We build steel dashboard frames on welding tables set around one robot station, and also sell such stations to other plants.
We need a floor-standing spot welding robot arm, complete with its welding gun; the control cabinet stands apart.

1. Payload 120 kg on a tool flange to ISO 9409-1-125-6-M10, so that other guns fit.
2. Reach at least 2.4 m from the upright turning axis to the tool flange, and turn at least 160° each way.
3. Hold the gun at any angle. With the gun on, the wrist must bend at least 100° each way.
4. Full speed of at least 90°/s on the axes that carry the arm, and 130°/s on those of the wrist.
5. Return to a weld spot within ±0.5 mm.
6. Gun: at least 1.6 kN between the tips with air at 5 bar, 270 mm of throat depth and 110 mm of opening. It takes 16 mm electrode caps to ISO 5830 with a 1:10 taper.
7. Frames lie up to 5 mm high or low. The closing gun must find the sheet without pushing it with more than 120 N.
8. Supplies: 200 V three-phase servo power from the cabinet at floor level; 400 V weld power, air at 6 bar and water at 4 bar from overhead.
9. Complete mass at most 2.2 t, on a floor area of at most 1 m by 1 m. Our fork-lift trucks must be able to move it; their tines are 150 by 50 mm and open to 1.2 m between centres.
10. It works among weld spatter, dust and dripping water. Grease must be renewable without taking the arm apart.
11. We expect 1,500 a year. This is a middle-priced machine: cost counts, but a stopped line costs more.

The designer's answer:

**What the load does to the arm**

The hard case is full reach with 120 kg on the flange. I number the axes J1 (turning) to J6 (flange). With 1,000 mm from shoulder to elbow, 1,360 from elbow to wrist centre and 210 on to the flange, reach is 180 + 1,000 × sin 77° + 1,593 = 2,747 mm. The 1,593 is the straight line from elbow to flange, because the forearm lies 270 mm above the elbow.

About the elbow the payload alone gives 120 × 9.81 × 1.593 = 1,875 N m. About the shoulder I estimate 6,000 N m for arm and payload together, to be tested.

**Keeping the elbow motor at the shoulder**

The simple layout puts the J3 motor and reducer at the elbow. They weigh 32 + 45 = 77 kg, which would add 77 × 9.81 × 0.974 = 736 N m to J2. I use a parallelogram instead. Both motors face each other on the shoulder axis. The right one swings the lower arm. The left one swings a 625 mm crank, and a link parallel to the arm tilts the elbow housing. The crank's tail carries two steel counterweights against the forearm. The lower arm bows forward to make room for them.

The controller keeps J3 − J2 between −72° and 70°, so the link never has less than 625 × cos 72° = 193 mm of lever.

**Holding up the lower arm**

J2's drive gives 2,880 N m continuously, less than half of the estimated 6,000. To make up the rest, a counterweight 600 mm behind the shoulder would have to weigh (6,000 − 2,880) / (9.81 × 0.6) = 530 kg, which breaks the 2.2 t limit. Two spring balancers do the work. Each spring has 20 mm wire and 39 N/mm. Between upright and full lean each balancer draws out 214 mm and pulls with 2.7 to 11.1 kN. The lower pins stand 240 mm above the shoulder, so at full lean the pair gives 2 × 11,100 × 0.240 = 5,330 N m. About 700 N m is left for the motor there, and at most about 1,900 N m on the way, near 40° of lean.

**Six drives**

All motors turn at up to 3,000 rpm and have brakes. Rated torque holds to two thirds of that speed. The reducers are bought cycloidal units with their own main bearings.

| Axis | Ratio | Speed | Rated / peak |
|---|---|---|---|
| J1 | 37 × 97/20 = 179 | 100°/s | 3,130 / 7,840 N m |
| J2 | 164 | 109°/s | 2,880 / 7,840 |
| J3 | 180 | 100°/s | 3,130 / 7,840 |
| J4 | 36.75 × 70/30 = 86 | 210°/s | 750 / 2,200 |
| J5 | 57 × 68/32 = 121 | 148°/s | 780 / 1,960 |
| J6 | 41 × 68/32 = 87 | 206°/s | 410 / 1,030 |

J1 lifts nothing. The payload's inertia at full reach is 120 × 2.75² = 908 kg m². Bringing it to 100°/s in half a second takes 3,200 N m and leaves the rest of the peak for the arm. J3 has 1,255 N m beyond the payload for what the counterweights don't balance. With the load's centre 0.64 m ahead of the wrist centre, 3,130 − 120 × 9.81 × 2.02 = 750 N m is left. For the wrist, 750 / (120 × 9.81) = 0.64 m is how far from the wrist centre a full payload's centre of gravity may lie across J4. For J6 it is 0.35 m off the axis.

**Driving the wrist from behind the elbow**

Two 12 kg motors at the wrist would load J3 with 25 × 9.81 × 1.36 = 330 N m and sit in the spatter. So all three wrist motors stand behind the elbow, where they help to balance the forearm. J4 turns the whole forearm tube. J5 and J6 run through it on two concentric shafts of 40 and 20 mm, then through ground mitre gears and spur gears under the fork's side covers. The thin shaft would whirl at about 1,700 rpm and runs at 1,410. A bush at mid-length moves the whirl far above that.

Gear play matters for the weld spot. On J5 it is (0.2/68 + 0.2/75 + 0.1/60) / 57 = 0.00013 rad, or 0.13 mm at the tips. On J1 it is 0.2 / 145.5 / 37, or 0.10 mm at full reach. The reducers' own play comes on top.

**Iron below the elbow, aluminium beyond**

Base, turret, lower arm, crank and link are ductile iron. Elbow housing, forearm and wrist are A356, since mass out there loads J2 and J3. At 1,500 a year, sand casting with cores suits these large hollow shapes. Welding each from plate would add long seams and the same machining. The castings carry 3 mm of stock on machined faces. Lower arm, turret and forearm have walls of mostly 11 to 13 mm, and the turret's side pads and cover seats are cored from within to come near that.

The arm's main pins are turned 42CrMo4, and its spur gears are hobbed 16MnCr5. The turret's covers are laser-cut sheet.

**A gun that finds the sheet**

A 125 mm air cylinder gives 6,140 N at 5 bar. It acts 128 mm from the pivot and the tips stand 415 mm from it, so they press with 6,140 × 128 / 415 = 1.9 kN. A 40 mm stroke opens them by about 130 mm. The throat is 1,005 − 700 = 305 mm deep.

If the fixed arm were bolted to the gun's frame, a sheet lying high would be bent to meet it. Instead, two steel cheeks join fixed arm, pivot pin and cylinder into a yoke that keeps the weld force within itself. The yoke floats between two springs on the pivot. The fixed tip moves 7 mm either way, for about 90 N from the springs.

The arms are copper with water tubes reaching to the caps. Lever and holder are cast brass. Insulating bushes and spacers keep the weld current out of the pivots.

**Cables and hoses**

An outside cable loop would limit J1 and catch on tables. The harness therefore rises through the hollow J1 reducer, inside a pipe of 82 mm bore that keeps it out of the grease. It runs about 650 mm between two clips, so 180° of turn twists it by some 280° per metre; the cables are rated for 360°. The wrist's bundle goes on through the hollow lower arm.

Weld power, air and water enter at a coupling on a rail above the forearm and hang in a sleeve to the gun.

**Moving, building and servicing it**

The floor plate is 900 mm square. Two tubes, 190 by 90 mm inside and 1,090 mm between centres, take the fork tines. Each side lifts up to 9.6 kN at 267 mm from its pad, which puts about 11 kN on each lower M16 bolt (proof load 150 kN).

Assembly goes upward: base, J1 reducer, turntable, turret. Lower arm and crank are joined through their bearing and lowered between the turret's cheeks, and then the shoulder reducers go in from both sides. Elbow and forearm follow. The wrist is built on the bench with its long shafts and slid in. The balancers are pinned on with jacking screws holding their springs. Covers, rail and gun come last. Grease ports serve every reducer and gear space from outside.

Without nipples, the link's four tapered roller bearings and the forearm's large roller bearing would have to come out for fresh grease. So each eye of the link has a nipple at its rear, between its two bearings. The lips of the link's seals point outward and let the old grease out. The lower nipple is reached from behind, with the lower arm leaned 30° forward and the forearm level.

The forearm's bearing retainer has a nipple on its left. A slot in the retainer's back leads the grease across the end of the outer ring to the rollers. The old grease moves inward, where the elbow housing has over 2 litres of room round the forearm. A refill takes about 0.005 × 250 × 24 = 30 g.

**Check against the brief**

1. Payload: the drives suffice within the offsets above, except that J3 isn't shown until the forearm's balance is worked out; to be tested. I estimate the gun and tool flange at 98 kg. Flange pattern: met, six M10 on 125 mm.
2. Reach: met, 2,747 mm against 2,400. Turning: met, ±180° against ±160°.
3. Gun angle: any direction within the wrist's bend; beyond that the arm must approach from another side, to be checked on your table layout. Wrist bend: ±130° bare. With this gun it touches the fork at an estimated 113° to 128°; to be tested. J5's limit of 130° must be cut while it is on.
4. Speed: met, lowest 100°/s on the arm and 148°/s at the wrist (90 and 130 asked).
5. ±0.5 mm: to be tested.
6. Gun: met, with 1.9 kN, 305 mm and about 130 mm against 1.6, 270 and 110; caps fit the 1:10 seats.
7. Sheet position: 7 mm of float at 90 N by calculation. The yoke's own weight shifts it as the gun tilts; its balance has to be calculated first, and the float is to be tested in every attitude.
8. Supplies: met, with servo sockets at the base and an overhead coupling for air, water and weld power (630 V, 150 A; 135 A drawn).
9. Mass: estimated at 1,880 to 1,960 kg, below 2.2 t; to be weighed. Floor area and tines: met, with 0.9 m square and 190 by 90 mm openings at 1,090 mm.
10. Grease: met for the reducers, the gears and the roller bearings of elbow, link and forearm. Sealing against spatter and water: to be tested. Each balancer's two open vents face up and need hoods.
11. Cost: not costed. Stoppages: not shown; the life of reducers, bearings and balancer springs (670 MPa at full lean) must be calculated before release.

Some weak spots stay open. The gun's hoses limit J4 + J6 to 270° each way, which the cell's program must hold. The forearm's lip seal runs on cast aluminium at 0.4 m/s and needs watching, and a steel wear sleeve. The counterweights pass within about 5 mm of the J1 motor; casting tolerance can eat into that, so they need relieving there. Thick bosses on the lower arm and elbow may show small shrinkage holes in the first castings, and need chills or feeders.

design.py (build123d, millimetres) builds the pieces and their assembly, and ends with product, the parts list, where each made piece names the folder of its shop programs. Its other words: bodies: what moves as one, the first standing still; joins: how the copies of a body hold; joints: a tree, each at 0 in the pose drawn; stops: copies that meet at the end of a range; loops: pins that close a linkage; couples: gears, screws, belts and cables; springs: their two ends; cables: drawn only; order: each copy with the way it comes from, and how far; show: about six seconds of the product at work; stands: false if it is held, hung or bolted down; mounted: what a wall, door or bench holds; yearly: how many are made in a year; spec: the ratings, loads, sizes and flows of such a product; drives: what moves each axis; tools: tool points with their payload; tolerances: datums, sizes and fits that matter, by piece. Part 1 of 6:

FILE: design.py
"""Six-axis parallelogram robot, 120 kg payload, with an air-driven spot welding gun.

Each link has its own frame: x forward, y to the robot's left, z up when all axes are at zero.
"""
from bisect import bisect
from dataclasses import dataclass
from functools import cache
from math import acos, atan2, ceil, copysign, cos, degrees, hypot, pi, radians, sin, sqrt, tan

from build123d import *


# Axes
PLATE_T = 30
SHOULDER_X, SHOULDER_Z = 180, 1080
ARM_L = 1000
CRANK_L = 625
FOREARM_Z, FOREARM_L = 270, 1360
FLANGE_X = 210
POSE = {"J1": -171, "J2": -17, "J3": 27, "J4": 63, "J5": 75, "J6": -78}
LIMITS = {"J1": (-180, 180), "J2": (-65, 77), "J3": (-30, 105), "J4": (-300, 300), "J5": (-130, 130), "J6": (-360, 360)}

# Shop sizes
STOCK = 3  # on cast faces that are machined
DRAFT = 1.5
SLIP = 0.04  # off a spigot or shaft that slides in
PLAY = 0.1  # more at a large milled pilot
DOWEL_ROOM = 1  # each way along a dowel's slot
SHIM = 0.5  # nominal; chosen at assembly
GRIP = 0.03  # on a shaft that is pressed in
SNUG = 0.012  # on a bearing's seat, k5
WARM = 0.0003  # of the diameter, off a bearing's seat in aluminium: it still grips 35 K warmer
TIGHT = 0.02  # off the ground bore of a keyed gear, which is warmed and pushed onto its shaft
CORD, SEAL_GAP = 3, 2.4  # an O-ring lies on the floor of a pilot, squeezed by the spigot's end
GASKET_T, GASKET_GAP = 1, 0.85
RING_PLAY = 0.2  # between a retaining ring's groove and what it retains
LEAD = 0.8  # lead-in chamfer
DRILL_POINT = 140
TAPER = 0.1  # ISO 1089 electrode taper, 1:10
PITCH = {5: 0.8, 6: 1, 8: 1.25, 10: 1.5, 12: 1.75, 14: 2, 16: 2, 20: 2.5, 24: 3}
CLEAR = {5: 5.5, 6: 6.6, 8: 9, 10: 11, 12: 13.5, 16: 17.5, 20: 22}
HEAD = {5: 8.5, 6: 10, 8: 13, 10: 16, 12: 18, 16: 24, 20: 30}  # ISO 4762
SOCKET = {5: 4, 6: 5, 8: 6, 10: 8, 12: 10, 16: 14, 20: 17}
SINK = {5: 10, 6: 11, 8: 15, 10: 18, 12: 20, 16: 26, 20: 33}
# DIN 6885: width, height, depth in the shaft. The hollow shafts of 40 and 60 take the small key, as their gears are narrower than a large one is long
KEY = {24: (8, 7, 4), 35: (10, 8, 5), **dict.fromkeys((20, 40, 60), (6, 6, 3.5))}
# Spiral rings on 20 and 40, DIN 471 on 60, DIN 472 in 47: the groove's diameter and width, the ring's free edge, the length that ring and collar take
RINGS = {20: (19, 0.9, 24, 3), 40: (39, 1, 45, 6), 60: (57, 2.15, 69, 7), 47: (49.5, 1.85, 40, 6)}


# ---------------------------------------------------------------- sketches and bodies

def level(axis, at=0):
    """The plane across an axis; its sketch coordinates are the other two, in the order x, y, z."""
    return {"X": Plane.YZ.offset(at), "Y": Plane.XZ.offset(-at), "Z": Plane.XY.offset(at)}[axis]


def seat(way, at, point=(0, 0)):
    """The place at a point of such a plane, with its z along way ("+X", "-Y", ...)."""
    out = Vector(*(float(way[0] + "1") * (axis == way[1]) for axis in "XYZ"))
    plane = level(way[1], at)
    return Plane(plane.from_local_coords(point), x_dir=plane.x_dir, z_dir=out).location


def ring(count, circle, start=0, centre=(0, 0)):
    return [polar(circle / 2, start + 360 * k / count, centre) for k in range(count)]


def polar(radius, angle, centre=(0, 0)):
    return centre[0] + radius * cos(radians(angle)), centre[1] + radius * sin(radians(angle))


def four(u, v, centre=(0, 0)):
    return [(centre[0] + a * u, centre[1] + b * v) for a, b in ((1, 1), (-1, 1), (-1, -1), (1, -1))]


def corners(*points):
    """A polygon (u, v, corner radius), counterclockwise, as the circles that its outline wraps; hollow corners get a negative radius."""
    circles = []
    for before, (u, v, r), after in zip(points[-1:] + points[:-1], points, points[1:] + points[:1]):
        a, b = (Vector(p[0] - u, p[1] - v).normalized() for p in (before, after))
        centre = Vector(u, v) + (a + b).normalized() * (r / sin(radians(a.get_angle(b)) / 2))
        circles.append((centre.X, centre.Y, copysign(r, b.cross(a).Z)))
    return circles


def oblong(u0, u1, v0, v1, r):
    return corners((u0, v0, r), (u1, v0, r), (u1, v1, r), (u0, v1, r))


def arcs_of(circles, inset=0):
    """Centre, signed radius, start, middle and end of each arc of the outline that wraps the circles."""
    circles = [(u, v, r - inset) for u, v, r in circles]
    normals = [atan2(b[1] - a[1], b[0] - a[0]) - acos((a[2] - b[2]) / hypot(b[0] - a[0], b[1] - a[1]))
               for a, b in zip(circles, circles[1:] + circles[:1])]
    arcs = []
    for (u, v, r), start, end in zip(circles, normals[-1:] + normals[:-1], normals):
        turn = (end - start) % (2 * pi) if r > 0 else -((start - end) % (2 * pi))
        arcs.append(((u, v), r, *(polar(r, degrees(start + turn * f), (u, v)) for f in (0, 0.5, 1))))
    return arcs


def outline(circles, inset=0):
    """The sketch inside a belt round the circles (u, v, radius)."""
    if len(circles) == 1:
        return Pos(*circles[0][:2]) * Face(Wire.make_circle(circles[0][2] - inset))
    arcs, edges = arcs_of(circles, inset), []
    for arc, following in zip(arcs, arcs[1:] + arcs[:1]):
        edges += [Edge.make_three_point_arc(*arc[2:]), Edge.make_line(arc[4], following[2])]
    return Face(Wire(edges))


def slab(axis, circles, low, high, widest=None, edges=(0, 0), draft=DRAFT, inset=0):
    """An outline extruded along an axis, drafted both ways from its widest level, with radii on its low and high edges."""
    if widest is None:
        solid = Solid.extrude(level(axis, low) * outline(circles, inset), level(axis, high).origin - level(axis, low).origin)
    else:
        wires = [(level(axis, at) * outline(circles, inset + abs(at - widest) * tan(radians(draft)))).outer_wire()
                 for at in sorted({low, min(max(widest, low), high), high})]
        solid = Solid.make_loft(wires, ruled=True)
    for at, radius in zip((low, high), edges):
        if radius:
            solid = solid.fillet(radius, solid.edges().filter_by_position(getattr(Axis, axis), at - 0.01, at + 0.01))
    return solid


def turned(profile, place=Location()):
    """A profile (diameter, z, and a radius where the corner has one) revolved about the z of a place."""
    face = Face(Wire.make_polygon([(d / 2, 0, z) for d, z, *_ in profile]))
    for d, z, *radius in profile:
        if radius:
            face = face.fillet_2d(radius[0], [face.vertices().sort_by_distance((d / 2, 0, z))[0]])
    return Solid.revolve(place * face, 360, Axis.Z.located(place))


def rod(axis, d, low, high, centre=(0, 0)):
    return Solid.make_cylinder(d / 2, high - low, Plane(seat("+" + axis, low, centre)))


def lofted(axis, rows, section, step=35):
    """A smooth body through rows (level, sizes ...), of which section() makes outlines; no size overshoots its rows."""
    rates = [[(q - p) / (b[0] - a[0]) for p, q in zip(a, b)] for a, b in zip(rows, rows[1:])]
    slopes = [rates[0], *([2 * p * q / (p + q) if p * q > 0 else 0 for p, q in zip(a, b)] for a, b in zip(rates, rates[1:])), rates[-1]]
    count, wires = ceil((rows[-1][0] - rows[0][0]) / step), []
    for i in range(count + 1):
        at = rows[0][0] + (rows[-1][0] - rows[0][0]) * i / count
        k = min(bisect([row[0] for row in rows], at), len(rows) - 1) - 1
        h = rows[k + 1][0] - rows[k][0]
        t = (at - rows[k][0]) / h
        sizes = [(1 + 2 * t) * (1 - t) ** 2 * a + t * (1 - t) ** 2 * h * p + t * t * (3 - 2 * t) * b + t * t * (t - 1) * h * q
                 for a, b, p, q in zip(rows[k], rows[k + 1], slopes[k], slopes[k + 1])]
        wires.append((level(axis, at) * outline(section(*sizes[1:]))).outer_wire())
    return Solid.make_loft(wires)


def octagon(across, flat, r=3):
    a, f = across / 2, flat / 2
    return corners(*((u, v, r) for u, v in ((a, -f), (a, f), (f, a), (-f, a), (-a, f), (-a, -f), (-f, -a), (f, -a))))


def flipped(shape):
    return shape.mirror(Plane.XZ)


def cut(*solids):
    for solid in solids:
        add(solid, mode=Mode.SUBTRACT)


# ---------------------------------------------------------------- machined features

@dataclass(frozen=True)
class Feature:
    """A feature that is cut from the side "way", from the level "at" inward; "above" is the stock that may stand over that level."""
    kind: str
    name: str
    way: str
    at: float
    points: list = ((0, 0),)
    d: float = 0
    depth: float = 0
    above: float = 0
    inner: float = 0  # the cored hole in a bore, or the outer limit of a spigot or back face
    fit: bool = False
    through: bool = False
    shape: list = ()
    point: float = DRILL_POINT

    def seats(self, lift=0):
        return [seat(self.way, self.at, point) * Pos(0, 0, lift) for point in self.points]

    @property
    def drill(self):
        """Diameter and full depth of the drilled hole."""
        if self.kind == "tap":
            return round(self.d - PITCH[self.d] + 0.001, 1), self.depth + (0 if self.through else 3 * PITCH[self.d])
        if self.kind == "ream":
            return self.d - 0.3, self.depth + (0 if self.through else 1.5)
        return self.d, self.depth

    def solids(self):
        if self.kind in ("face", "pocket", "slit"):
            out = float(self.way[0] + "1")
            return [slab(self.way[1], self.shape, *sorted((self.at + out * self.above, self.at - out * self.depth)))]
        d, top, floor = self.d, self.above, -self.depth
        if self.kind == "spigot":
            profile = [(d - 2 * LEAD - 2 * top, top), (d, -LEAD), (d, floor), (self.inner, floor), (self.inner, top)]
        elif self.kind == "back":
            profile = [(d, 0), (d, floor), (self.inner, floor), (self.inner, 0)]
        elif self.kind == "taper":
            profile = [(0, 0), (d, 0), (d + TAPER * floor, floor), (0, floor)]
        elif self.kind in ("bore", "sink"):
            mouth = [(d + 2 * LEAD + 2 * top, top), (d, -LEAD)] if self.fit else [(d, top)]
            profile = [(0, top), *mouth, (d, floor), (0, floor)]
        else:
            core, deep = self.drill
            pilot = [(core, floor), (core, -deep)] if deep > self.depth else []
            point = 0 if self.through else core / 2 / tan(radians(self.point / 2))
            profile = [(0, top), (d, top), (d, floor), *pilot, (0, -deep - point)]
        return [turned(profile, place) for place in self.seats()]


def faced(name, way, at, shape, above=STOCK + 1):
    return Feature("face", name, way, at, shape=shape, above=above)


def pocketed(name, way, at, shape, depth, **more):
    return Feature("pocket", name, way, at, shape=shape, depth=depth, **more)


def dowel_slot(way, at, point, d, depth, angle):
    """Its dowel only clocks the piece: the slot points at the pilot or round hole that locates it"""
    return pocketed("dowel slot", way, at, [(*polar(s * DOWEL_ROOM, angle, point), (d + SLIP) / 2) for s in (-1, 1)], depth)


def bored(name, way, at, d, depth, centre=(0, 0), **more):
    return Feature("bore", name, way, at, [centre], d, depth, **more)


def spigot(name, way, at, d, depth, limit, centre=(0, 0)):
    return Feature("spigot", name, way, at, [centre], d, depth, inner=limit, fit=True)


def drilled(name, way, at, points, d, depth, through=True, **more):
    return Feature("drill", name, way, at, points, d, depth, through=through, **more)


def tapped(name, way, at, points, d, depth, **more):
    return Feature("tap", name, way, at, points, d, depth, **more)


def reamed(name, way, at, points, d, depth, **more):
    return Feature("ream", name, way, at, points, d, depth, **more)


def sunk(name, way, at, points, size, depth, above):
    """Clearance holes whose screw heads bear at the level "at", in counterbores or spot faces."""
    return [Feature("sink", name, way, at, points, SINK[size], above=above), drilled(name, way, at, points, CLEAR[size], depth)]


def back_faced(name, way, at, d, limit):
    """The far side of a flange, faced from its rim in to a diameter, for the heads of its bolts."""
    return Feature("back", name, way, at, d=d, depth=6, inner=limit)


def zero_hole(axis, way, at, point):
    """One on each side of a joint: the two take a mastering gauge when the axis is at zero"""
    return reamed(f"{axis} zero hole", way, at, [point], 5, 7, above=1)


def warm(d):
    return round(d * (1 - WARM), 2)


def both_sides(features):
    """The features for the left side (+1) and the right side (-1)."""
    return [*features("+Y", 1), *features("-Y", -1)]


def keyseat(d, low, high):
    """A closed seat along z in the +x side of a shaft."""
    width, _, depth = KEY[round(d)]
    return pocketed("key seat", "+X", round(d) / 2, [(0, low + width / 2, width / 2), (0, high - width / 2, width / 2)], depth, above=1)


def machine(features):
    for feature in features:
        add(feature.solids(), mode=Mode.SUBTRACT, clean=False)


def finished(blank, features=()):
    with BuildPart() as piece:
        add(blank, clean=False)
        machine(features)
    return piece.part


def revolved(profile, features=()):
    """A turned piece about z, with its drilled and milled features."""
    with BuildPart() as piece:
        with BuildSketch(Plane.XZ):
            with BuildLine():
                Polyline([(d / 2, z) for d, z in profile], close=True)
            make_face()
        revolve(axis=Axis.Z)
        machine(features)
    return piece.part


def stepped(start, *steps, bore=(), lead=LEAD, plain_bore=False):
    """The profile of a turned piece from its steps (diameter, z where it ends), outside and in the bore; each free edge is chamfered."""
    def side(runs, out, beyond, lead):
        points, z = [], start
        for before, (d, end), after in zip([beyond, *(r[0] for r in runs)], runs, [*(r[0] for r in runs[1:]), beyond]):
            a, b = (min(lead, out * (d - other) / 4) if d else 0 for other in (before, after))
            points += [(d - 2 * out * a, z), (d, z + a)] if a > 0 else [(d, z)]
            points += [(d, end - b), (d - 2 * out * b, end)] if b > 0 else [(d, end)]
            z = end
        return points
    return side(steps, 1, 0, lead) + side(bore or [(0, steps[-1][1])], -1, 9999, 0 if plain_bore else lead)[::-1]


def groove(size, face, side):
    """Where the groove of a retaining ring begins, above (1) or below (-1) a face."""
    return face + side * RING_PLAY - RINGS[size][1] * (side < 0)


def grooved(profile, size, *lows):
    """The profile with such grooves in its face of that size."""
    floor, width = RINGS[size][:2]
    for low in lows:
        k, (d, z) = next((k, a) for k, (a, b) in enumerate(zip(profile, profile[1:])) if a[0] == b[0] and round(a[0]) == size and (a[1] < low) != (b[1] < low))
        notch = [(d, low), (floor, low), (floor, low + width), (d, low + width)]
        profile = profile[:k + 1] + (notch if z < low else notch[::-1]) + profile[k + 1:]
    return profile


@dataclass(frozen=True)
class Plate:
    """A flat piece between two levels across an axis; holes are (diameter, points), windows are outlines."""
    axis: str
    low: float
    high: float
    shape: list
    holes: list = ()
    windows: list = ()

    @property
    def openings(self):
        return [*([(*point, d / 2)] for d, points in self.holes for point in points), *self.windows]


def plate(flat, features=()):
    with BuildPart() as piece:
        with BuildSketch(level(flat.axis, flat.low)):
            add(outline(flat.shape))
            for opening in flat.openings:
                add(outline(opening), mode=Mode.SUBTRACT)
        extrude(amount=flat.high - flat.low, dir=getattr(Axis, flat.axis).direction)
        machine(features)
    return piece.part


# ---------------------------------------------------------------- standard parts and bought units

def hexagon(across, low, high):
    return Solid.extrude(Face(Wire.make_polygon([(*p, low) for p in ring(6, across / cos(pi / 6))])), (0, 0, high - low))


@cache
def make_screw(size, length):
    with BuildPart() as screw:
        add(turned([(0, -length), (size, -length), (size, 0), (HEAD[size], 0), (HEAD[size], 0.9 * size), (HEAD[size] - 0.2 * size, size), (0, size)]))
        cut(hexagon(SOCKET[size], 0.45 * size, size))
    return screw.part


@cache
def make_washer_screw(size, length, washer, thickness):
    """Its captive washer bears at z = 0."""
    with BuildPart() as screw:
        with Locations((0, 0, thickness)):
            add(make_screw(size, length))
        add(rod("Z", washer, 0, thickness))
    return screw.part


def make_hex_bolt():
    with BuildPart() as bolt:  # ISO 4017 M16x50
        add([rod("Z", 16, -50, 0), hexagon(24, 0, 10)])
    return bolt.part


@cache
def make_set_screw(size, length):
    with BuildPart() as screw:
        add(rod("Z", size, -length, 0))
        cut(hexagon(size / 2, -size / 2, 0))
    return screw.part


def make_nut(size):
    across, height, whole = {5: (8, 4.7, 6.2), 16: (24, 14.8, 19.6), 20: (30, 18, 24)}[size]
    with BuildPart() as nut:  # ISO 7040, with its nylon insert
        add([hexagon(across, 0, height), rod("Z", 0.93 * across, 0, whole)])
        Hole(size / 2)
    return nut.part


@cache
def make_ring(size):
    floor, width, edge, _ = RINGS[size]
    gap = size / 6 if size > 40 else 0.3
    with BuildPart() as clip:
        with BuildSketch(level("Z", 0.05)):
            Circle(max(floor, edge) / 2)
            Circle(min(floor, edge) / 2, mode=Mode.SUBTRACT)
            Rectangle(size, gap, align=(Align.MAX, Align.CENTER), mode=Mode.SUBTRACT)
        extrude(amount=width - 0.1)
    return clip.part


BIG_CLIP, GUN_CLIP, SMALL_CLIP, CLIP_STUD = (70, 52), (50, 42), (40, 36), 11  # bore, height of its centre


def make_clip(bore, rise):
    """A hinged, rubber-lined clip on an M8 stud; the harness runs along y."""
    with BuildPart() as clip:
        add([rod("Z", 8, -CLIP_STUD, 0), hexagon(13, 0, rise - bore / 2 - 1), rod("Y", bore + 8, -10, 10, (0, rise))])
        cut(rod("Y", bore, -10, 10, (0, rise)))
    return clip.part


def make_sleeve(bore, outside, length):
    with BuildPart() as sleeve:
        with BuildSketch():
            Circle(outside / 2)
            Circle(bore / 2, mode=Mode.SUBTRACT)
        extrude(amount=length)
    return sleeve.part


def make_o_ring(pilot):
    with BuildPart() as seal:
        with Locations((0, 0, SEAL_GAP / 2)):
            Torus((pilot - CORD) / 2, CORD / 2)
    return seal.part


LIP_SEALS = {"Link seal": (55, 72, 8), "Elbow seal": (70, 95, 10), "Pipe seal": (88, 110, 12), "Forearm seal": (220, 250, 12)}  # shaft, bore, width


def make_lip_seal(shaft, bore, width):
    """Open toward the grease, at z = 0."""
    return finished(turned([(shaft, 1), (shaft + 5, 1), (shaft + 6, width - 2), (bore - 4, width - 2), (bore - 4, 0), (bore, 0), (bore, width), (shaft + 2, width), (shaft, 3)]))


def make_sealing_cap():
    """Open toward the grease, at the top."""
    d, width = SEALING_CAP
    return finished(turned(stepped(0, (d, width), bore=[(0, 2), (d - 5, width)], lead=0.5)))


def make_grease_nipple():
    with BuildPart() as nipple:  # DIN 71412 A
        add([turned([(0, -5.5), (8, -5.5), (8, 0), (6, 3), (4.5, 6), (6.5, 8), (4, 10), (0, 10)]), hexagon(9, 0, 3)])
    return nipple.part


def make_dowel(d, length):
    return finished(turned(stepped(0, (d + SNUG, length), lead=0.5)))


def make_bush(bore, seat_d, length):
    """With the oversize that it is sold with."""
    return make_sleeve(bore, seat_d + 0.045, length)


def make_eyebolt():
    with BuildPart() as bolt:  # DIN 580 M20
        add(turned([(0, -EYEBOLT_L), (20, -EYEBOLT_L), (20, 0), (40, 0), (36, 12), (0, 12)]))
        with Locations(Pos(0, 0, 37) * Rot(90, 0, 90)):
            Torus(28, 8)
    return bolt.part


def key(d, low, high):
    """A parallel key as it lies along z in the +x side of its shaft."""
    width, height, depth = KEY[d]
    return slab("X", [(0, low + width / 2, width / 2), (0, high - width / 2, width / 2)], d / 2 - depth, d / 2 - depth + height)


def make_key(d, length):
    return finished(key(d, 0, length))


def keyway_top(d):
    return d / 2 - KEY[d][2] + KEY[d][1] + 0.3


def keyway(d, low, high):
    return Solid.make_box(keyway_top(d), KEY[d][0], high - low, Plane((0, -KEY[d][0] / 2, low)))


BEARINGS = {"6204": (20, 47, 14), "6008": (40, 68, 15), "6015": (75, 115, 20), "6832": (160, 200, 20), "NCF1840": (200, 250, 24),
            "32910": (50, 72, 15), "32012": (60, 95, 23)}  # bore, outside, width


@cache
def make_bearing(number, outer):
    bore, outside, width = BEARINGS[number]
    land, crest = (bore + (outside - bore) * share + 0.1 * outer for share in (0.35, 0.7))
    free = outside + SNUG if outer else bore
    return finished(turned([(free, 0), (land, 0), (land, 0.2 * width), (crest, 0.4 * width), (crest, 0.6 * width),
                            (land, 0.8 * width), (land, width), (free, width)]))


@dataclass(frozen=True)
class Motor:
    """An AC servo motor with brake and pulse coder: the flange's face is z = 0, the shaft points to -z."""
    square: float
    spigot: float
    circle: float
    screw: int
    flange: float
    shaft: int
    shaft_l: float
    key: tuple
    body: float
    length: float
    socket_angle: float
    plug: float
    centre: tuple  # DIN 332 tapped centre of the shaft: thread, depth

    @property
    def sockets(self):
        """For power and brake, and for the pulse coder."""
        return [Rot(0, 0, self.socket_angle) * seat("+X", self.square / 2 - 1, (0, self.body - back)) for back in (72, 26)]

    def holes(self, centre=(0, 0)):
        return ring(4, self.circle, 45, centre)


MAIN_MOTOR = Motor(174, 114.3, 200, 12, 18, 35, 79, (-77, -37), 330, 385, 0, 40, (12, 28))
WRIST_MOTOR = Motor(130, 110, 145, 8, 12, 24, 55, (-54, -26), 268, 310, 45, 30, (8, 19))
MOTOR_SPIGOT_L, PLUG_THREAD, PLUG_RISE = 5, 20, 0.85


@cache
def make_stator(m):
    a = m.square
    with BuildPart() as stator:
        add(slab("Z", oblong(-a / 2, a / 2, -a / 2, a / 2, 12), 0, m.flange))
        add(slab("Z", octagon(a - 2, (a - 2) * tan(pi / 8)), m.flange, m.body))
        add(turned(stepped(-MOTOR_SPIGOT_L, (m.spigot - SLIP, 2), lead=0.5)))
        cut(turned([(0, -6), (m.shaft + 0.1, -6), (m.shaft + 0.1, 30), (0.76 * a, 30), (0.76 * a, 55), (a / 2 + 1, 55), (a / 2 + 1, m.body - 100),
                    (0.76 * a, m.body - 100), (0.76 * a, m.body - 15), (25.1, m.body - 15), (25.1, m.body), (0, m.body)]))
        cut(*(socket * rod("Z", PLUG_THREAD, -11, 0) for socket in m.sockets))
        machine([drilled("flange", "+Z", m.flange, m.holes(), CLEAR[m.screw], m.flange)])
    return stator.part


def make_plug(m):
    """A keyed elbow plug that screws into its socket at z = 0; the cable leaves along +x."""
    d = m.plug
    with BuildPart() as plug:
        add(turned([(0, -9), (PLUG_THREAD, -9), (PLUG_THREAD, 0), (d, 0), (d, 0.4 * d), (0.8 * d, 0.4 * d), (0.8 * d, 1.3 * d, 0.25 * d), (0, 1.3 * d)]))
        add(turned(stepped(0, (0.64 * d, 0.6 * d), (0.76 * d, d)), seat("+X", 0, (0, PLUG_RISE * d))))
    return plug.part


@cache
def make_rotor(m):
    with BuildPart() as rotor:
        add(turned(stepped(-m.shaft_l, (m.shaft, 44.2), (m.square / 2, m.body - 65.1), (25, m.body + 20))))
        add(key(m.shaft, *m.key))
        machine([tapped("centre", "-Z", -m.shaft_l, [(0, 0)], *m.centre)])
    return rotor.part


def make_brake(m):
    return finished(turned(stepped(m.body - 65, (0.76 * m.square, m.body - 15), bore=[(25.2, m.body - 15)])))


def make_coder(m):
    return finished(turned(stepped(m.body, (80, m.body + 22), (60, m.body + 30), bore=[(25.2, m.body + 21), (0, m.body + 30)])))


@cache
def make_coder_cap(m):
    a = m.square - 4
    with BuildPart() as cap:
        add(slab("Z", octagon(a, 0.41 * a, 14), m.body, m.body + 8))
        add(slab("Z", octagon(a - 8, 0.41 * (a - 8), 30), m.body + 8, m.length, m.body + 8, (0, 6), 3))
        for point in ring(4, a - 9, 45):
            add(rod("Z", 8, m.body + 8, m.body + 14, point))
        cut(rod("Z", a - 22, m.body, m.length - 4))
    return cap.part


@dataclass(frozen=True)
class Reducer:
    """A two-stage cycloidal reducer with its own main bearings and lip seal: the carrier's output face is z = 0, the input side +z."""
    carrier: float
    length: float
    case: tuple  # diameter, from, to
    flange: tuple
    case_bolts: tuple  # count, circle, size
    carrier_bolts: tuple
    bore: float
    head_seat: float = 0  # where the carrier's through bolts bear; 0 if the carrier is tapped
    tapped_case: bool = False
    carrier_start: float = 0

    @property
    def pilot_depth(self):
        """Of the bore that takes the case's input end and its O-ring."""
        return self.case[2] - self.flange[2] + SEAL_GAP

    def case_holes(self, centre=(0, 0)):
        return ring(*self.case_bolts[:2], 180 / self.case_bolts[0], centre)

    def carrier_holes(self):
        return ring(*self.carrier_bolts[:2], self.carrier_start)


# Sizes after those of their class; each ring of bolts holds about three times the peak torque by friction
J1_REDUCER = Reducer(330, 105, (370, 15, 100), (440, 35, 85), (12, 405, 12), (12, 250, 16), 130, 85, True)
SHOULDER_REDUCER = Reducer(245, 125, (284, 52, 118), (325, 80, 110), (16, 304, 12), (12, 195, 16), 60, 107)
J4_REDUCER = Reducer(176, 72, (210, 6, 68), (250, 30, 60), (12, 231, 10), (10, 125, 12), 64, 57)
J5_REDUCER = Reducer(160, 80, (190, 38, 76), (222, 55, 75), (12, 206, 8), (12, 130, 10), 36, 71)
J6_REDUCER = Reducer(120, 60, (140, 18, 68), (172, 25, 45), (12, 156, 8), (12, 102, 8), 30, carrier_start=15)
REDUCTION = {"J1": 37, "J2": 164, "J3": 180, "J4": 36.75, "J5": 57, "J6": 41}


def race(d, middle, gap=0):
    return [(d + gap, middle - 8), (d + 10 + gap, middle - 3), (d + 10 + gap, middle + 3), (d + gap, middle + 8)]


@cache
def make_reducer_case(r):
    (d, low, high), (rim, near, far), size = r.case, r.flange, r.case_bolts[2]
    with BuildPart() as case:
        add(turned([(d - SLIP, low), (r.carrier + 0.1, low), *race(r.carrier, low + 14, 0.1), (r.carrier + 0.1, high), (d - SLIP, high),
                    (d - SLIP, far), (rim, far), (rim, near), (d - SLIP, near)]))
        if r is J6_REDUCER:  # a neck carries the input shaft
            add(turned([(d - 2, high), (d - 2, high - 6), (30.1, high - 6), (30.1, 104), (42.1, 104), (42.1, 118.2), (20.4, 118.2), (20.4, 122), (52, 122), (60, high)]))
        machine([drilled("case", "+Z", far, r.case_holes(), size if r.tapped_case else CLEAR[size], far - near)])
    return case.part


@cache
def make_reducer_carrier(r):
    size = r.carrier_bolts[2]
    with BuildPart() as carrier:
        add(turned([(r.bore + 0.1, 0), (r.carrier - 2, 0), (r.carrier - SLIP, 1), *race(r.carrier - SLIP, r.case[1] + 14), (r.carrier - SLIP, r.length),
                    (r.bore + 0.1, r.length), *race(r.bore, 30, 0.1)[::-1]]))
        if r is J1_REDUCER:
            cut(rod("Z", 10, 0, r.length, DRAIN_AT))
        if r.head_seat:
            machine(sunk("carrier", "+Z", r.head_seat, r.carrier_holes(), size, r.head_seat, r.length))
        else:
            machine([tapped("carrier", "-Z", 0, r.carrier_holes(), size, 20)])
    return carrier.part


# ---------------------------------------------------------------- base and turret; z = 0 is the base's sole

FOOT, FOOT_T = 640, 30
DECK_Z = 130  # seat of the J1 reducer
PANEL_X = -400
BASE_BOLTS = four(285, 205) + four(215, 288)
EYEBOLTS, EYEBOLT_L, EYEBOLT_Z = four(262, 250), 30, FOOT_T + 3
BASE_DOWELS = [(0, 300), (0, -300)]
DRAIN_AT, DRAIN_X, DRAIN_Z = (152, 0), 277, 108  # new grease drives the old down through the J1 reducer and out here
J1_DRAIN = tapped("grease outlet", "+X", DRAIN_X, [(0, DRAIN_Z)], 16, 19)
STOP_X, STOP_Z, STOP_BACK = 303, 194, 267  # a cell that limits J1 bolts its stop block here, and its dogs under the turntable's rim
PANEL_SCREWS = four(116, 68, (0, 118))
BASE_CLIP_AT, EARTH_X, EARTH_AT, LUG_T = (-175, 0), -282, (0, 138), 1.5
BASE_CUTS = [
    faced("sole", "-Z", 0, oblong(-340, 340, -340, 340, 10)),
    *sunk("foot bolts", "+Z", FOOT_T - 1, BASE_BOLTS, 20, FOOT_T - 1, 4),
    Feature("sink", "eyebolt seats", "+Z", EYEBOLT_Z, EYEBOLTS, 48, above=4),
    tapped("eyebolts", "+Z", EYEBOLT_Z, EYEBOLTS, 20, EYEBOLT_Z, through=True),
    reamed("dowel", "-Z", 0, BASE_DOWELS[:1], 16, 18, point=118), dowel_slot("-Z", 0, BASE_DOWELS[1], 16, 18, 90),
    bored("deck", "+Z", DECK_Z + 6, 370, 0, above=4, inner=310),
    bored("carrier seat", "+Z", DECK_Z + 6, J1_REDUCER.carrier + PLAY, 6, inner=186, fit=True),
    tapped("carrier bolts", "+Z", DECK_Z, J1_REDUCER.carrier_holes(), 16, 30, through=True),
    tapped("panel screws", "-X", PANEL_X, PANEL_SCREWS, 6, 13),
    tapped("harness clip", "-Z", DECK_Z - 30, [BASE_CLIP_AT], 8, CLIP_STUD + 2),
    Feature("sink", "earth seat", "-X", EARTH_X, [EARTH_AT], 28, above=4), tapped("earth", "-X", EARTH_X, [EARTH_AT], 8, 13),
    drilled("grease way", "+Z", DECK_Z, [DRAIN_AT], 10, DECK_Z - DRAIN_Z, False, point=118),
    drilled("grease way", "+X", DRAIN_X, J1_DRAIN.points, 14, DRAIN_X - DRAIN_AT[0] + 3, False, point=118), J1_DRAIN,
    faced("stop pad", "+X", STOP_X, oblong(-50, 50, 160, 230, 10)), tapped("stop bolts", "+X", STOP_X, [(-24, STOP_Z), (24, STOP_Z)], 16, 22), zero_hole("J1", "+X", STOP_X, (0, 212)),
]
ANCHORS = four(400, 400)
FLOOR_PLATE = Plate("Z", -PLATE_T, 0, oblong(-450, 450, -450, 450, 20))
FLOOR_PLATE_CUTS = [drilled("anchors", "+Z", 0, ANCHORS, 22, PLATE_T), tapped("foot bolts", "+Z", 0, BASE_BOLTS, 20, PLATE_T, through=True),
                    reamed("dowels", "+Z", 0, BASE_DOWELS, 16, PLATE_T, through=True)]
SOCKETS = [(y, 87) for y in (-64, 8, 72)]
# MIL-DTL-5015 shell size, thread, contacts: no plug fits another's socket
SOCKET_KINDS = {"Main": (40, 56, "ten 80 A and six 13 A contacts"), "Wrist": (32, 45, "ten 46 A and six 13 A contacts"), "Signal": (28, 39, "37 signal contacts")}
BATTERY_AT, BATTERY_EAR, BATTERY_EAR_T = (0, 160), 82, 5
BATTERY_SCREWS = [(s * BATTERY_EAR, BATTERY_AT[1]) for s in (-1, 1)]
PANEL = Plate("X", PANEL_X - 3, PANEL_X, oblong(-130, 130, 36, 200, 12),
              [(6.6, PANEL_SCREWS), *((thread + 1, [at]) for (_, thread, _), at in zip(SOCKET_KINDS.values(), SOCKETS)), (CLEAR[5], BATTERY_SCREWS), (10, [BATTERY_AT])])


@cache
def base_casting():
    with BuildPart() as base:
        add(slab("Z", octagon(FOOT, FOOT - 110, 25), -STOCK, FOOT_T, -STOCK, (0, 4)))
        add(turned([(0, 20), (575, 20), (575, FOOT_T), (552, FOOT_T, 8), (546, 160, 10), (600, 175, 5), (597, 226, 4), (0, 226)]))
        for x in (-175, 175):
            add(slab("X", corners((-312, 10, 5), (312, 10, 5), (305, 50, 20), (236, 185, 8), (-236, 185, 8), (-305, 50, 20)), x - 10, x + 10, edges=(4, 4)))
        add(slab("X", oblong(-130, 130, 36, 200, 14), PANEL_X, -200))
        cut(turned([(0, -4), (524, -4), (520, DECK_Z - 30, 12), (100, DECK_Z - 30), (100, DECK_Z - 12), (190, DECK_Z - 12, 5), (196, DECK_Z + STOCK),
                    (322, DECK_Z + STOCK), (323, DECK_Z + 9), (354, DECK_Z + 9), (366, DECK_Z - 10, 5),
                    (520, DECK_Z - 10, 12), (521, 172, 10), (570, 188, 10), (572, 230), (0, 230)]),
            slab("X", oblong(-104, 104, 52, 184, 14), PANEL_X - 5, PANEL_X + 22),
            slab("X", oblong(-120, 120, 46, 190, 10), PANEL_X + 20, -200) - turned([(0, 0), (552, 0), (548, 156), (604, 172), (604, 200), (0, 200)]),
            slab("X", oblong(-85, 85, 54, 96, 14), -320, -225),
            slab("Y", oblong(-26, 26, 48, 94, 6), -330, 330))
        add(rod("X", 24, EARTH_X - STOCK, -262, EARTH_AT))
        add([slab("Z", [(*point, 22)], FOOT_T - 5, EYEBOLT_Z + STOCK, FOOT_T - 5) for point in EYEBOLTS])
        add(rod("X", 30, DRAIN_AT[0] - 16, DRAIN_X, (0, DRAIN_Z)))
        add(slab("X", oblong(-42, 42, 168, 221, 8), STOP_BACK, STOP_X + STOCK))
    return base.part


def make_base():
    return finished(base_casting(), BASE_CUTS)


RING_Z, RING_T, RING_PILOT = 280, 25, 500  # the joint of turntable and turret
RING_BOLTS = ring(16, 584, 11.25)
FRONT_BOLTS, OPEN_BOLTS = ([point for point in RING_BOLTS if (point[0] > 200) == front] for front in (True, False))  # under the column they are hexagon bolts, for a ring wrench
RING_DOWEL = [(-292, 0)]
CASE_Z = DECK_Z + J1_REDUCER.flange[2]
TURNTABLE_CUTS = [
    bored("case seat", "-Z", CASE_Z, 480, 0, above=4, inner=350),
    bored("case pilot", "-Z", CASE_Z, J1_REDUCER.case[0] + PLAY, J1_REDUCER.pilot_depth, inner=350, fit=True),
    bored("pilot top", "+Z", RING_Z + 6, 630, 0, above=4, inner=450),
    spigot("turret pilot", "+Z", RING_Z + 6, RING_PILOT - SLIP - PLAY, 6, 630),
    *sunk("case bolts", "+Z", CASE_Z + 30, J1_REDUCER.case_holes(), 12, 30, 4),
    tapped("ring bolts", "+Z", RING_Z, RING_BOLTS, 16, 28.5),
    reamed("dowel", "+Z", RING_Z, RING_DOWEL, 12, 16), zero_hole("J1", "+X", 324.8, (0, 249)),
    tapped("dog bolts", "-Z", 235, ring(24, 622, 7.5), 12, 14),
]


@cache
def turntable_casting():
    return turned([(364, CASE_Z - STOCK), (450, CASE_Z - STOCK), (456, 235, 5), (649, 235, 4), (650, 242), (649, 262, 6), (612, 262, 3), (610, RING_Z + 9),
                   (470, RING_Z + 9), (446, CASE_Z + 32, 8), (355, CASE_Z + 32), (354, 242), (355, CASE_Z + 14), (363, CASE_Z + 14)])


def make_turntable():
    return finished(turntable_casting(), TURNTABLE_CUTS)


SHOULDER = (SHOULDER_X, SHOULDER_Z)
CHEEK_IN, CHEEK_OUT, CHEEK_R = 130, 232, 190
HUB_Y = 80  # output faces of the shoulder reducers
CHEEK_SEAT = HUB_Y + SHOULDER_REDUCER.flange[1]
PAD_Y, PAD_BOLTS = 278, [(135, 143), (-135, 143), (183, 75), (-183, 75)]
LUG_Z, LUG_Y = 240, 270
TURRET_DECK, BATH_Z = 470, 448
J1_PAD_Z = TURRET_DECK - 33
PIPE_D, PIPE_WALL, PIPE_ENDS, PIPE_SCREWS = 88, 3, (DECK_Z + 5, TURRET_DECK), ring(3, 116, 60)  # keeps the harness out of the J1 gears
J1_TEETH, J1_MODULE = (20, 97), 3
J1_MOTOR_AT = polar(J1_MODULE * sum(J1_TEETH) / 2, 116)
DECK_HOLES = [(PIPE_D - 2 * STOCK, (0, 0)), (100, J1_MOTOR_AT)]
LEDGE_Z, LEDGE_T, BUFFER_AT = 885, 19, (398, 0)
HATCH_AT, HATCH_Y, COVER_SEAT_T = (172, 790), 238, 16
HATCH_SCREWS = four(52, 57)
DUCT_AT, DUCT_SCREWS = (-35, 665), [(0, -75), (0, 75)]
# The second clip holds the arm's harness beside the crank's sweep
TURRET_CLIP, SHOULDER_CLIP = (tapped("harness clip", "-X", 60, [at], 8, 13, through=True) for at in ((0, 545), (-65, 660)))
J1_PORTS = [tapped("grease inlet", "-X", -270, [(0, 335)], 10, 15, through=True), tapped("vent for filling", "+Z", TURRET_DECK - 2, [(-205, 100)], 10, 20, through=True)]
# The column: z, back, front corners, nose, half width
COLUMN_ROWS = [(336, 30, 185, 285, 205), (370, 30, 268, 357, 224), (382, 30, 287, 373, 228), (400, 30, 295, 381, 230), (LEDGE_Z, 30, 378, 456, 230)]
TURRET_WALL = 13
# The side pads and cover seats are cored from within, clear of the grease bath's roof: outline, out to y
PAD_CORES = [(oblong(167, 198, 432, BATH_Z - 2, 6), 240), (oblong(167, 198, 463, 492, 6), 249),
             (corners((85, 492, 6), (170, 492, 6), (170, 470, 6), (185, 470, 6), (185, 531, 6), (85, 531, 6)), 236),
             (oblong(HATCH_AT[0] - 58, HATCH_AT[0] + 58, HATCH_AT[1] - 63, HATCH_AT[1] + 63, 8), HATCH_Y - COVER_SEAT_T)]


def column_section(back, corner, nose, half):
    return corners((back, -half, 16), (corner, -half, 40), (nose, 0, 380), (corner, half, 40), (back, half, 16))


def column_body(rows):
    return Solid.make_loft([(level("Z", z) * outline(column_section(*sizes))).outer_wire() for z, *sizes in rows], ruled=True)


def at_shoulder(points):
    return [(u + SHOULDER_X, v + SHOULDER_Z, *rest) for u, v, *rest in points]


def cheek_cuts(way, s):
    lug = (SHOULDER_X, SHOULDER_Z + LUG_Z)
    return [
        faced("pocket pads", way, s * PAD_Y, at_shoulder(oblong(-240, 240, 30, 190, 10))),
        bored("reducer recess", way, s * CHEEK_SEAT, 332, 0, SHOULDER, above=4, inner=278),
        bored("reducer pilot", way, s * CHEEK_SEAT, SHOULDER_REDUCER.case[0] + PLAY, CHEEK_SEAT - CHEEK_IN + 1, SHOULDER, inner=278, fit=True),
        tapped("reducer bolts", way, s * CHEEK_SEAT, SHOULDER_REDUCER.case_holes(SHOULDER), 12, CHEEK_SEAT - CHEEK_IN, through=True),
        tapped("pocket bolts", way, s * PAD_Y, at_shoulder(PAD_BOLTS), 16, 28),
        bored("lug face", way, s * LUG_Y, 96, 0, lug, above=4, inner=20),
        bored("lug pin seat", way, s * LUG_Y, 40, 16, lug, inner=26, fit=True),
        tapped("lug screw", way, s * (LUG_Y - 18), [lug], 10, 22),
        faced("cover seats", way, s * HATCH_Y, oblong(-90, 260, 560, 880, 10)),
        tapped("hatch screws", way, s * HATCH_Y, four(*HATCH_SCREWS[0], HATCH_AT), 6, COVER_SEAT_T, through=True),
    ]


J1_MOTOR_SEAT = faced("J1 motor seat", "+Z", TURRET_DECK, [(u + J1_MOTOR_AT[0], v + J1_MOTOR_AT[1], r) for u, v, r in oblong(-89, 89, -89, 89, 12)])
TURRET_CUTS = [
    bored("sole", "-Z", RING_Z, 640, 0, above=4, inner=480),
    bored("pilot", "-Z", RING_Z, RING_PILOT, 6 + SEAL_GAP, inner=480, fit=True),
    drilled("ring bolts", "-Z", RING_Z, RING_BOLTS, CLEAR[16], RING_T),
    back_faced("bolt seat", "-Z", RING_Z + RING_T, 550, 630), dowel_slot("-Z", RING_Z, RING_DOWEL[0], 12, 16, 0),
    bored("pipe seat", "-Z", BATH_Z, 137, 0, above=4, inner=78),
    bored("pipe pilot", "-Z", BATH_Z, PIPE_D + SLIP, TURRET_DECK - BATH_Z + 8, inner=78, fit=True),
    zero_hole("J2", "+X", SHOULDER_X + CHEEK_R, (-150, SHOULDER_Z)), zero_hole("J3", "-X", SHOULDER_X - CHEEK_R, (150, SHOULDER_Z)),
    bored("J1 motor pilot", "+Z", TURRET_DECK, MAIN_MOTOR.spigot, MOTOR_SPIGOT_L + SEAL_GAP, J1_MOTOR_AT, inner=100),
    tapped("J1 motor bolts", "+Z", TURRET_DECK, MAIN_MOTOR.holes(J1_MOTOR_AT), 12, 20),
    tapped("pipe screws", "-Z", BATH_Z, PIPE_SCREWS, 6, 11),
    tapped("buffer", "+Z", LEDGE_Z, [BUFFER_AT], 10, LEDGE_T, through=True),
    *both_sides(cheek_cuts), TURRET_CLIP, SHOULDER_CLIP, *J1_PORTS,
    tapped("duct cover screws", "-Y", -HATCH_Y, [(DUCT_AT[0] + u, DUCT_AT[1] + v) for u, v in DUCT_SCREWS], 6, COVER_SEAT_T, through=True),
]

def cheek():
    with BuildPart() as left:
        add(slab("Y", at_shoulder([(0, 0, CHEEK_R), (-135, -250, 20), (CHEEK_R - 42, -250, 20)]), CHEEK_IN, CHEEK_OUT, edges=(10, 14)))
        add(slab("Y", at_shoulder([(0, LUG_Z, 48), (-78, 128, 14), (78, 128, 14)]), 196, LUG_Y - 4, edges=(10, 10)))
        add(rod("Y", 84, 240, LUG_Y + STOCK, (SHOULDER_X, SHOULDER_Z + LUG_Z)))
        add(slab("Y", at_shoulder(oblong(-84, -20, 150, 290, 8)), 184, 250, edges=(5, 5)))
        cut(slab("Y", at_shoulder([(-62, 222, 11), (-62, 264, 11)]), 180, 204, 180))  # the pocket in the ear's inner face
        for s in (1, -1):
            pad = [(s * 116, 162, 15), (s * 176, 128, 15), (s * 203, 62, 15), (s * 176, 58, 12), (s * 112, 140, 12)]
            add(slab("Y", at_shoulder(pad[::-s]), 212, PAD_Y + STOCK, edges=(10, 0)))
        add(slab("Y", oblong(HATCH_AT[0] - 68, HATCH_AT[0] + 68, HATCH_AT[1] - 73, HATCH_AT[1] + 73, 14), 215, HATCH_Y + STOCK))
        add(slab("Y", oblong(150, 215, 420, 505, 12), 190, 262, 190, (0, 5), 4))
        add(slab("Y", oblong(70, 200, 478, 545, 12), 215, 250, 215, (0, 5), 4))
        cut(rod("Y", 32, LUG_Y - 18, 280, (SHOULDER_X, SHOULDER_Z + LUG_Z)))
    return left.part


@cache
def turret_casting():
    w = TURRET_WALL
    gap = corners((-100, TURRET_DECK + 2, 5), (60, TURRET_DECK + 2, 30), (60, 700, 120), (175, LEDGE_Z + 1, 60), (500, LEDGE_Z + 1, 5), (500, 1000, 5), (-100, 1000, 5))
    slope = Rot(0, 0, -140) * Pos(272, 0, 345) * Rot(0, 42, 0)
    with BuildPart() as drum:
        add(turned([(0, RING_Z), (541, RING_Z), (536, TURRET_DECK - 2, 14), (0, TURRET_DECK - 2)]))
        split(bisect_by=Plane(slope), keep=Keep.BOTTOM)
    with BuildPart() as bath:  # the grease bath of the J1 gears
        add(turned([(0, 270), (484, 270), (484, RING_Z + 20), (512, RING_Z + 30, 8), (510, BATH_Z, 14), (0, BATH_Z)]))
        split(bisect_by=Plane(slope).offset(-w), keep=Keep.BOTTOM)
        add(column_body([(392, 60, 272, 358, 212), (BATH_Z - 2, 60, 287, 373, 216)]))
        # It cores out the column's foot, at the corners and between the front bolts
        add([slab("Z", [(160, s * 175, 16), (207, s * 193, 16)], 366, 400, edges=(6, 0)) for s in (1, -1)])
        add([slab("Z", [(*polar(r, angle), 21) for r in (230, 272)], 372, 400, edges=(6, 0)) for angle in (-22.5, 0, 22.5)])
    with BuildPart() as column:
        add(column_body(COLUMN_ROWS))
        fillet(column.edges().group_by(Axis.Z)[-1], 12)
        cut(slab("Y", gap, 1 - CHEEK_IN, CHEEK_IN - 1))
    with BuildPart() as room:
        rows = [(z, back + w + 30, corner - w, nose - w, half - w) for z, back, corner, nose, half in COLUMN_ROWS[-2:]]
        add(column_body(rows))
        add(slab("Y", corners((50, 462, 10), (480, 462, 10), (480, LEDGE_Z - LEDGE_T, 10), (186, LEDGE_Z - LEDGE_T, 40), (50, 648, 10)), -250, 250), mode=Mode.INTERSECT)
        for s in (1, -1):
            add(slab("Y", oblong(44, 240, 466, LEDGE_Z - LEDGE_T - 1, 14), *sorted((s * (CHEEK_IN + w), s * 215))))
            add(slab("Y", at_shoulder([(0, 0, CHEEK_R - w), (-122, -245, 12), (139, -245, 12)]), *sorted((s * (CHEEK_IN + w + 1), s * 214))))
        cut(rod("Y", 2 * CHEEK_R - 12, -250, 250, SHOULDER))
    with BuildPart() as duct:  # its core runs on into the foot and the head, for even walls
        add(slab("Y", corners((-108, 414, 6), (30, 414, 6), (30, 836, 7), (11, 836, 7), (2, 750, 20), (-64, 750, 14), (-64, 517, 74)), -216, -CHEEK_IN - 1 - w))
        cut(drum.part)
    with BuildPart() as turret:
        add(turned([(0, RING_Z - STOCK), (622, RING_Z - STOCK), (620, RING_Z + RING_T + STOCK, 2), (0, RING_Z + RING_T + STOCK)]))
        add([drum.part, column.part])
        left = cheek()
        add([left, flipped(left)])
        add(slab("Y", corners((-130, 400, 14), (60, 400, 14), (60, 850, 14), (0, 850, 14), (-10, 770, 14), (-78, 765, 14), (-78, 520, 60)), -231, -CHEEK_IN - 1, edges=(10, 6)))
        add(slab("Y", oblong(DUCT_AT[0] - 34, DUCT_AT[0] + 34, DUCT_AT[1] - 90, DUCT_AT[1] + 90, 10), -HATCH_Y - STOCK, -215))
        add(slab("Y", corners((255, 314, 4), (300, 314, 4), (305, 380, 4), (255, 380, 4)), -11, 11, edges=(3, 3)))
        cut(*(slab("Z", [(x, y, 19), (1.5 * x, 1.5 * y, 22)], RING_Z + RING_T + 8, 376, edges=(0, 6)) for x, y in FRONT_BOLTS))  # room for the front bolts
        cut(bath.part)
        add(Pos(*J1_MOTOR_AT) * slab("Z", oblong(-88, 88, -88, 88, 14), J1_PAD_Z, TURRET_DECK + STOCK, edges=(8, 0)))
        add(rod("Z", 134, BATH_Z - STOCK, BATH_Z + 5))
        cut(room.part, *(rod("Z", d, 400, 480, centre) for d, centre in DECK_HOLES), rod("Y", 278, -300, 300, SHOULDER))
        cut(*(turned([(0, 0), (334, 0), (342, 130), (0, 130)], seat(way, s * (CHEEK_SEAT + STOCK), SHOULDER)) for way, s in (("+Y", 1), ("-Y", -1))))
        cut(slab("Y", oblong(HATCH_AT[0] - 40, HATCH_AT[0] + 40, HATCH_AT[1] - 46, HATCH_AT[1] + 46, 14), 200, 250),
            slab("Y", oblong(HATCH_AT[0] - 40, HATCH_AT[0] + 40, HATCH_AT[1] - 46, HATCH_AT[1] + 46, 14), -250, -200),
            slab("Y", oblong(-64, 30, 476, 750, 14), -216, -120), duct.part)
        cut(*(slab("Y", shape, *sorted((s * 205, s * y))) for shape, y in PAD_CORES for s in (1, -1)),
            slab("Y", oblong(DUCT_AT[0] - 24, DUCT_AT[0] + 24, DUCT_AT[1] - 80, DUCT_AT[1] + 80, 8), COVER_SEAT_T - HATCH_Y, -205))
    return turret.part


def make_turret():
    return finished(turret_casting(), [J1_MOTOR_SEAT, *TURRET_CUTS])


PIPE_FLANGE_Z, PIPE_LEAD = BATH_Z - 8, [(PIPE_D - 3, PIPE_ENDS[0]), (PIPE_D, PIPE_ENDS[0] + 6)]  # the cone opens the seal's lip
PIPE_FLANGE = stepped(BATH_Z - 40, (100, PIPE_FLANGE_Z), (130, BATH_Z), bore=[(PIPE_D - 3 * GRIP, BATH_Z)])
PIPE_FLANGE_CUTS = [drilled("screws", "+Z", BATH_Z, PIPE_SCREWS, CLEAR[6], BATH_Z - PIPE_FLANGE_Z)]
CABLE_PIPE = [*PIPE_LEAD, (PIPE_D, PIPE_ENDS[1]), *((PIPE_D - 2 * PIPE_WALL, z) for z in PIPE_ENDS[::-1])]
HATCH = Plate("Z", 0, 3, oblong(-64, 64, -69, 69, 10), [(6.6, HATCH_SCREWS)])
DUCT_COVER = Plate("Z", 0, 3, oblong(-32, 32, -88, 88, 8), [(6.6, DUCT_SCREWS)])

# The motor plate; z = 0 lies on the reducer's flange
MOTOR_Y = 240
PLATE_Y = HUB_Y + SHOULDER_REDUCER.flange[2]
MOTOR_RISE, MOTOR_PLATE_RIM, MOTOR_PLATE_T = MOTOR_Y - PLATE_Y, 18, 30
GREASE_PORTS = [(0, 106), (0, -106)]
MOTOR_PLATE_CUTS = [
    bored("reducer side", "-Z", 0, 345, 0, above=4, inner=270),
    bored("reducer pilot", "-Z", 0, SHOULDER_REDUCER.case[0] + PLAY, SHOULDER_REDUCER.pilot_depth, inner=250, fit=True),
    bored("motor seat", "+Z", MOTOR_RISE, 290, 0, above=4, inner=100),
    bored("motor pilot", "+Z", MOTOR_RISE, MAIN_MOTOR.spigot, MOTOR_SPIGOT_L + SEAL_GAP, inner=100, fit=True),
    *sunk("ring bolts", "+Z", MOTOR_PLATE_RIM, SHOULDER_REDUCER.case_holes(), 12, MOTOR_PLATE_RIM, 4),
    tapped("motor bolts", "+Z", MOTOR_RISE, MAIN_MOTOR.holes(), 12, 20),
    tapped("grease ports", "+Z", MOTOR_RISE, GREASE_PORTS, 10, MOTOR_PLATE_T, through=True),
]


@cache
def motor_plate_casting():
    return turned([(278, -STOCK), (329, -STOCK), (327, MOTOR_PLATE_RIM + 1), (281, MOTOR_PLATE_RIM + 1), (272, MOTOR_RISE + STOCK, 5), (102, MOTOR_RISE + STOCK),
                   (100, MOTOR_RISE - MOTOR_PLATE_T), (250, MOTOR_RISE - MOTOR_PLATE_T), (252, 6), (277, 6)])


def make_motor_plate():
    return finished(motor_plate_casting(), MOTOR_PLATE_CUTS)


# ---------------------------------------------------------------- lower arm; the origin is on the shoulder axis

ARM_HUB_R, ARM_HALF, ARM_WALL = 158, 125, 11
EAR_IN, EAR_Y = 136, 212
# z, back, front, half width at the back and at the front
ARM_ROWS = [(20, -130, 154, 123, 123), (130, -108, 160, 123, 123), (195, -78, 162, 124, 123), (270, -52, 166, 160, 128), (340, -36, 171, 180, 146),
            (430, -26, 178, 188, 172), (530, -22, 182, 192, 184), (660, -25, 178, 196, 190), (800, -42, 163, 199, 195), (900, -66, 140, 201, 199),
            (1000, -94, 104, 203, 203), (1100, -112, 70, 204, 204)]
ARM_NOTCH = corners((-78, 835, 100), (78, 835, 100), (EAR_IN + 8, 910, 110), (EAR_IN + 12, 1200, 5), (-EAR_IN - 12, 1200, 5), (-EAR_IN - 8, 910, 110))
ELBOW_SCREWS = ring(6, 115)
ARM_CLIPS = [tapped("harness clip", "-X", x, [at], 8, CLIP_STUD + 2) for x, at in ((-78, (-85, 232)), (132, (0, 780)))]
ARM_BUFFERS = tapped("buffers", "-X", -27, [(98, 652), (-98, 652)], 10, 18, through=True)  # the weights meet them just past the limit of J3 - J2


def arm_section(back, front, rear_half, front_half, r=34):
    return corners((back, -rear_half, r), (front, -front_half, r), (front, front_half, r), (back, rear_half, r))


def ear_cuts(way, s):
    return [bored("ear face", way, s * EAR_Y, 176, 0, (0, ARM_L), above=4, inner=70),
            bored("elbow shaft seat", way, s * EAR_Y, 80, EAR_Y - EAR_IN + 1, (0, ARM_L), inner=72, fit=True),
            tapped("elbow shaft screws", way, s * EAR_Y, [(u, v + ARM_L) for u, v in ELBOW_SCREWS], 10, 22)]


ARM_CUTS = [
    bored("hub face", "-Y", -ARM_HALF, 290, 0, above=4, inner=236),
    bored("carrier seat", "-Y", -ARM_HALF, SHOULDER_REDUCER.carrier + PLAY, ARM_HALF - HUB_Y, fit=True),
    tapped("carrier bolts", "-Y", -HUB_Y, SHOULDER_REDUCER.carrier_holes(), 16, 26),
    bored("journal end", "+Y", 25, 190, 0, above=4, inner=110),
    spigot("crank bearing journal", "+Y", 25, 160 + SNUG, 19, 190),
    *both_sides(ear_cuts), *ARM_CLIPS, ARM_BUFFERS, zero_hole("J2", "+X", ARM_HUB_R, (-105, 0)),
]
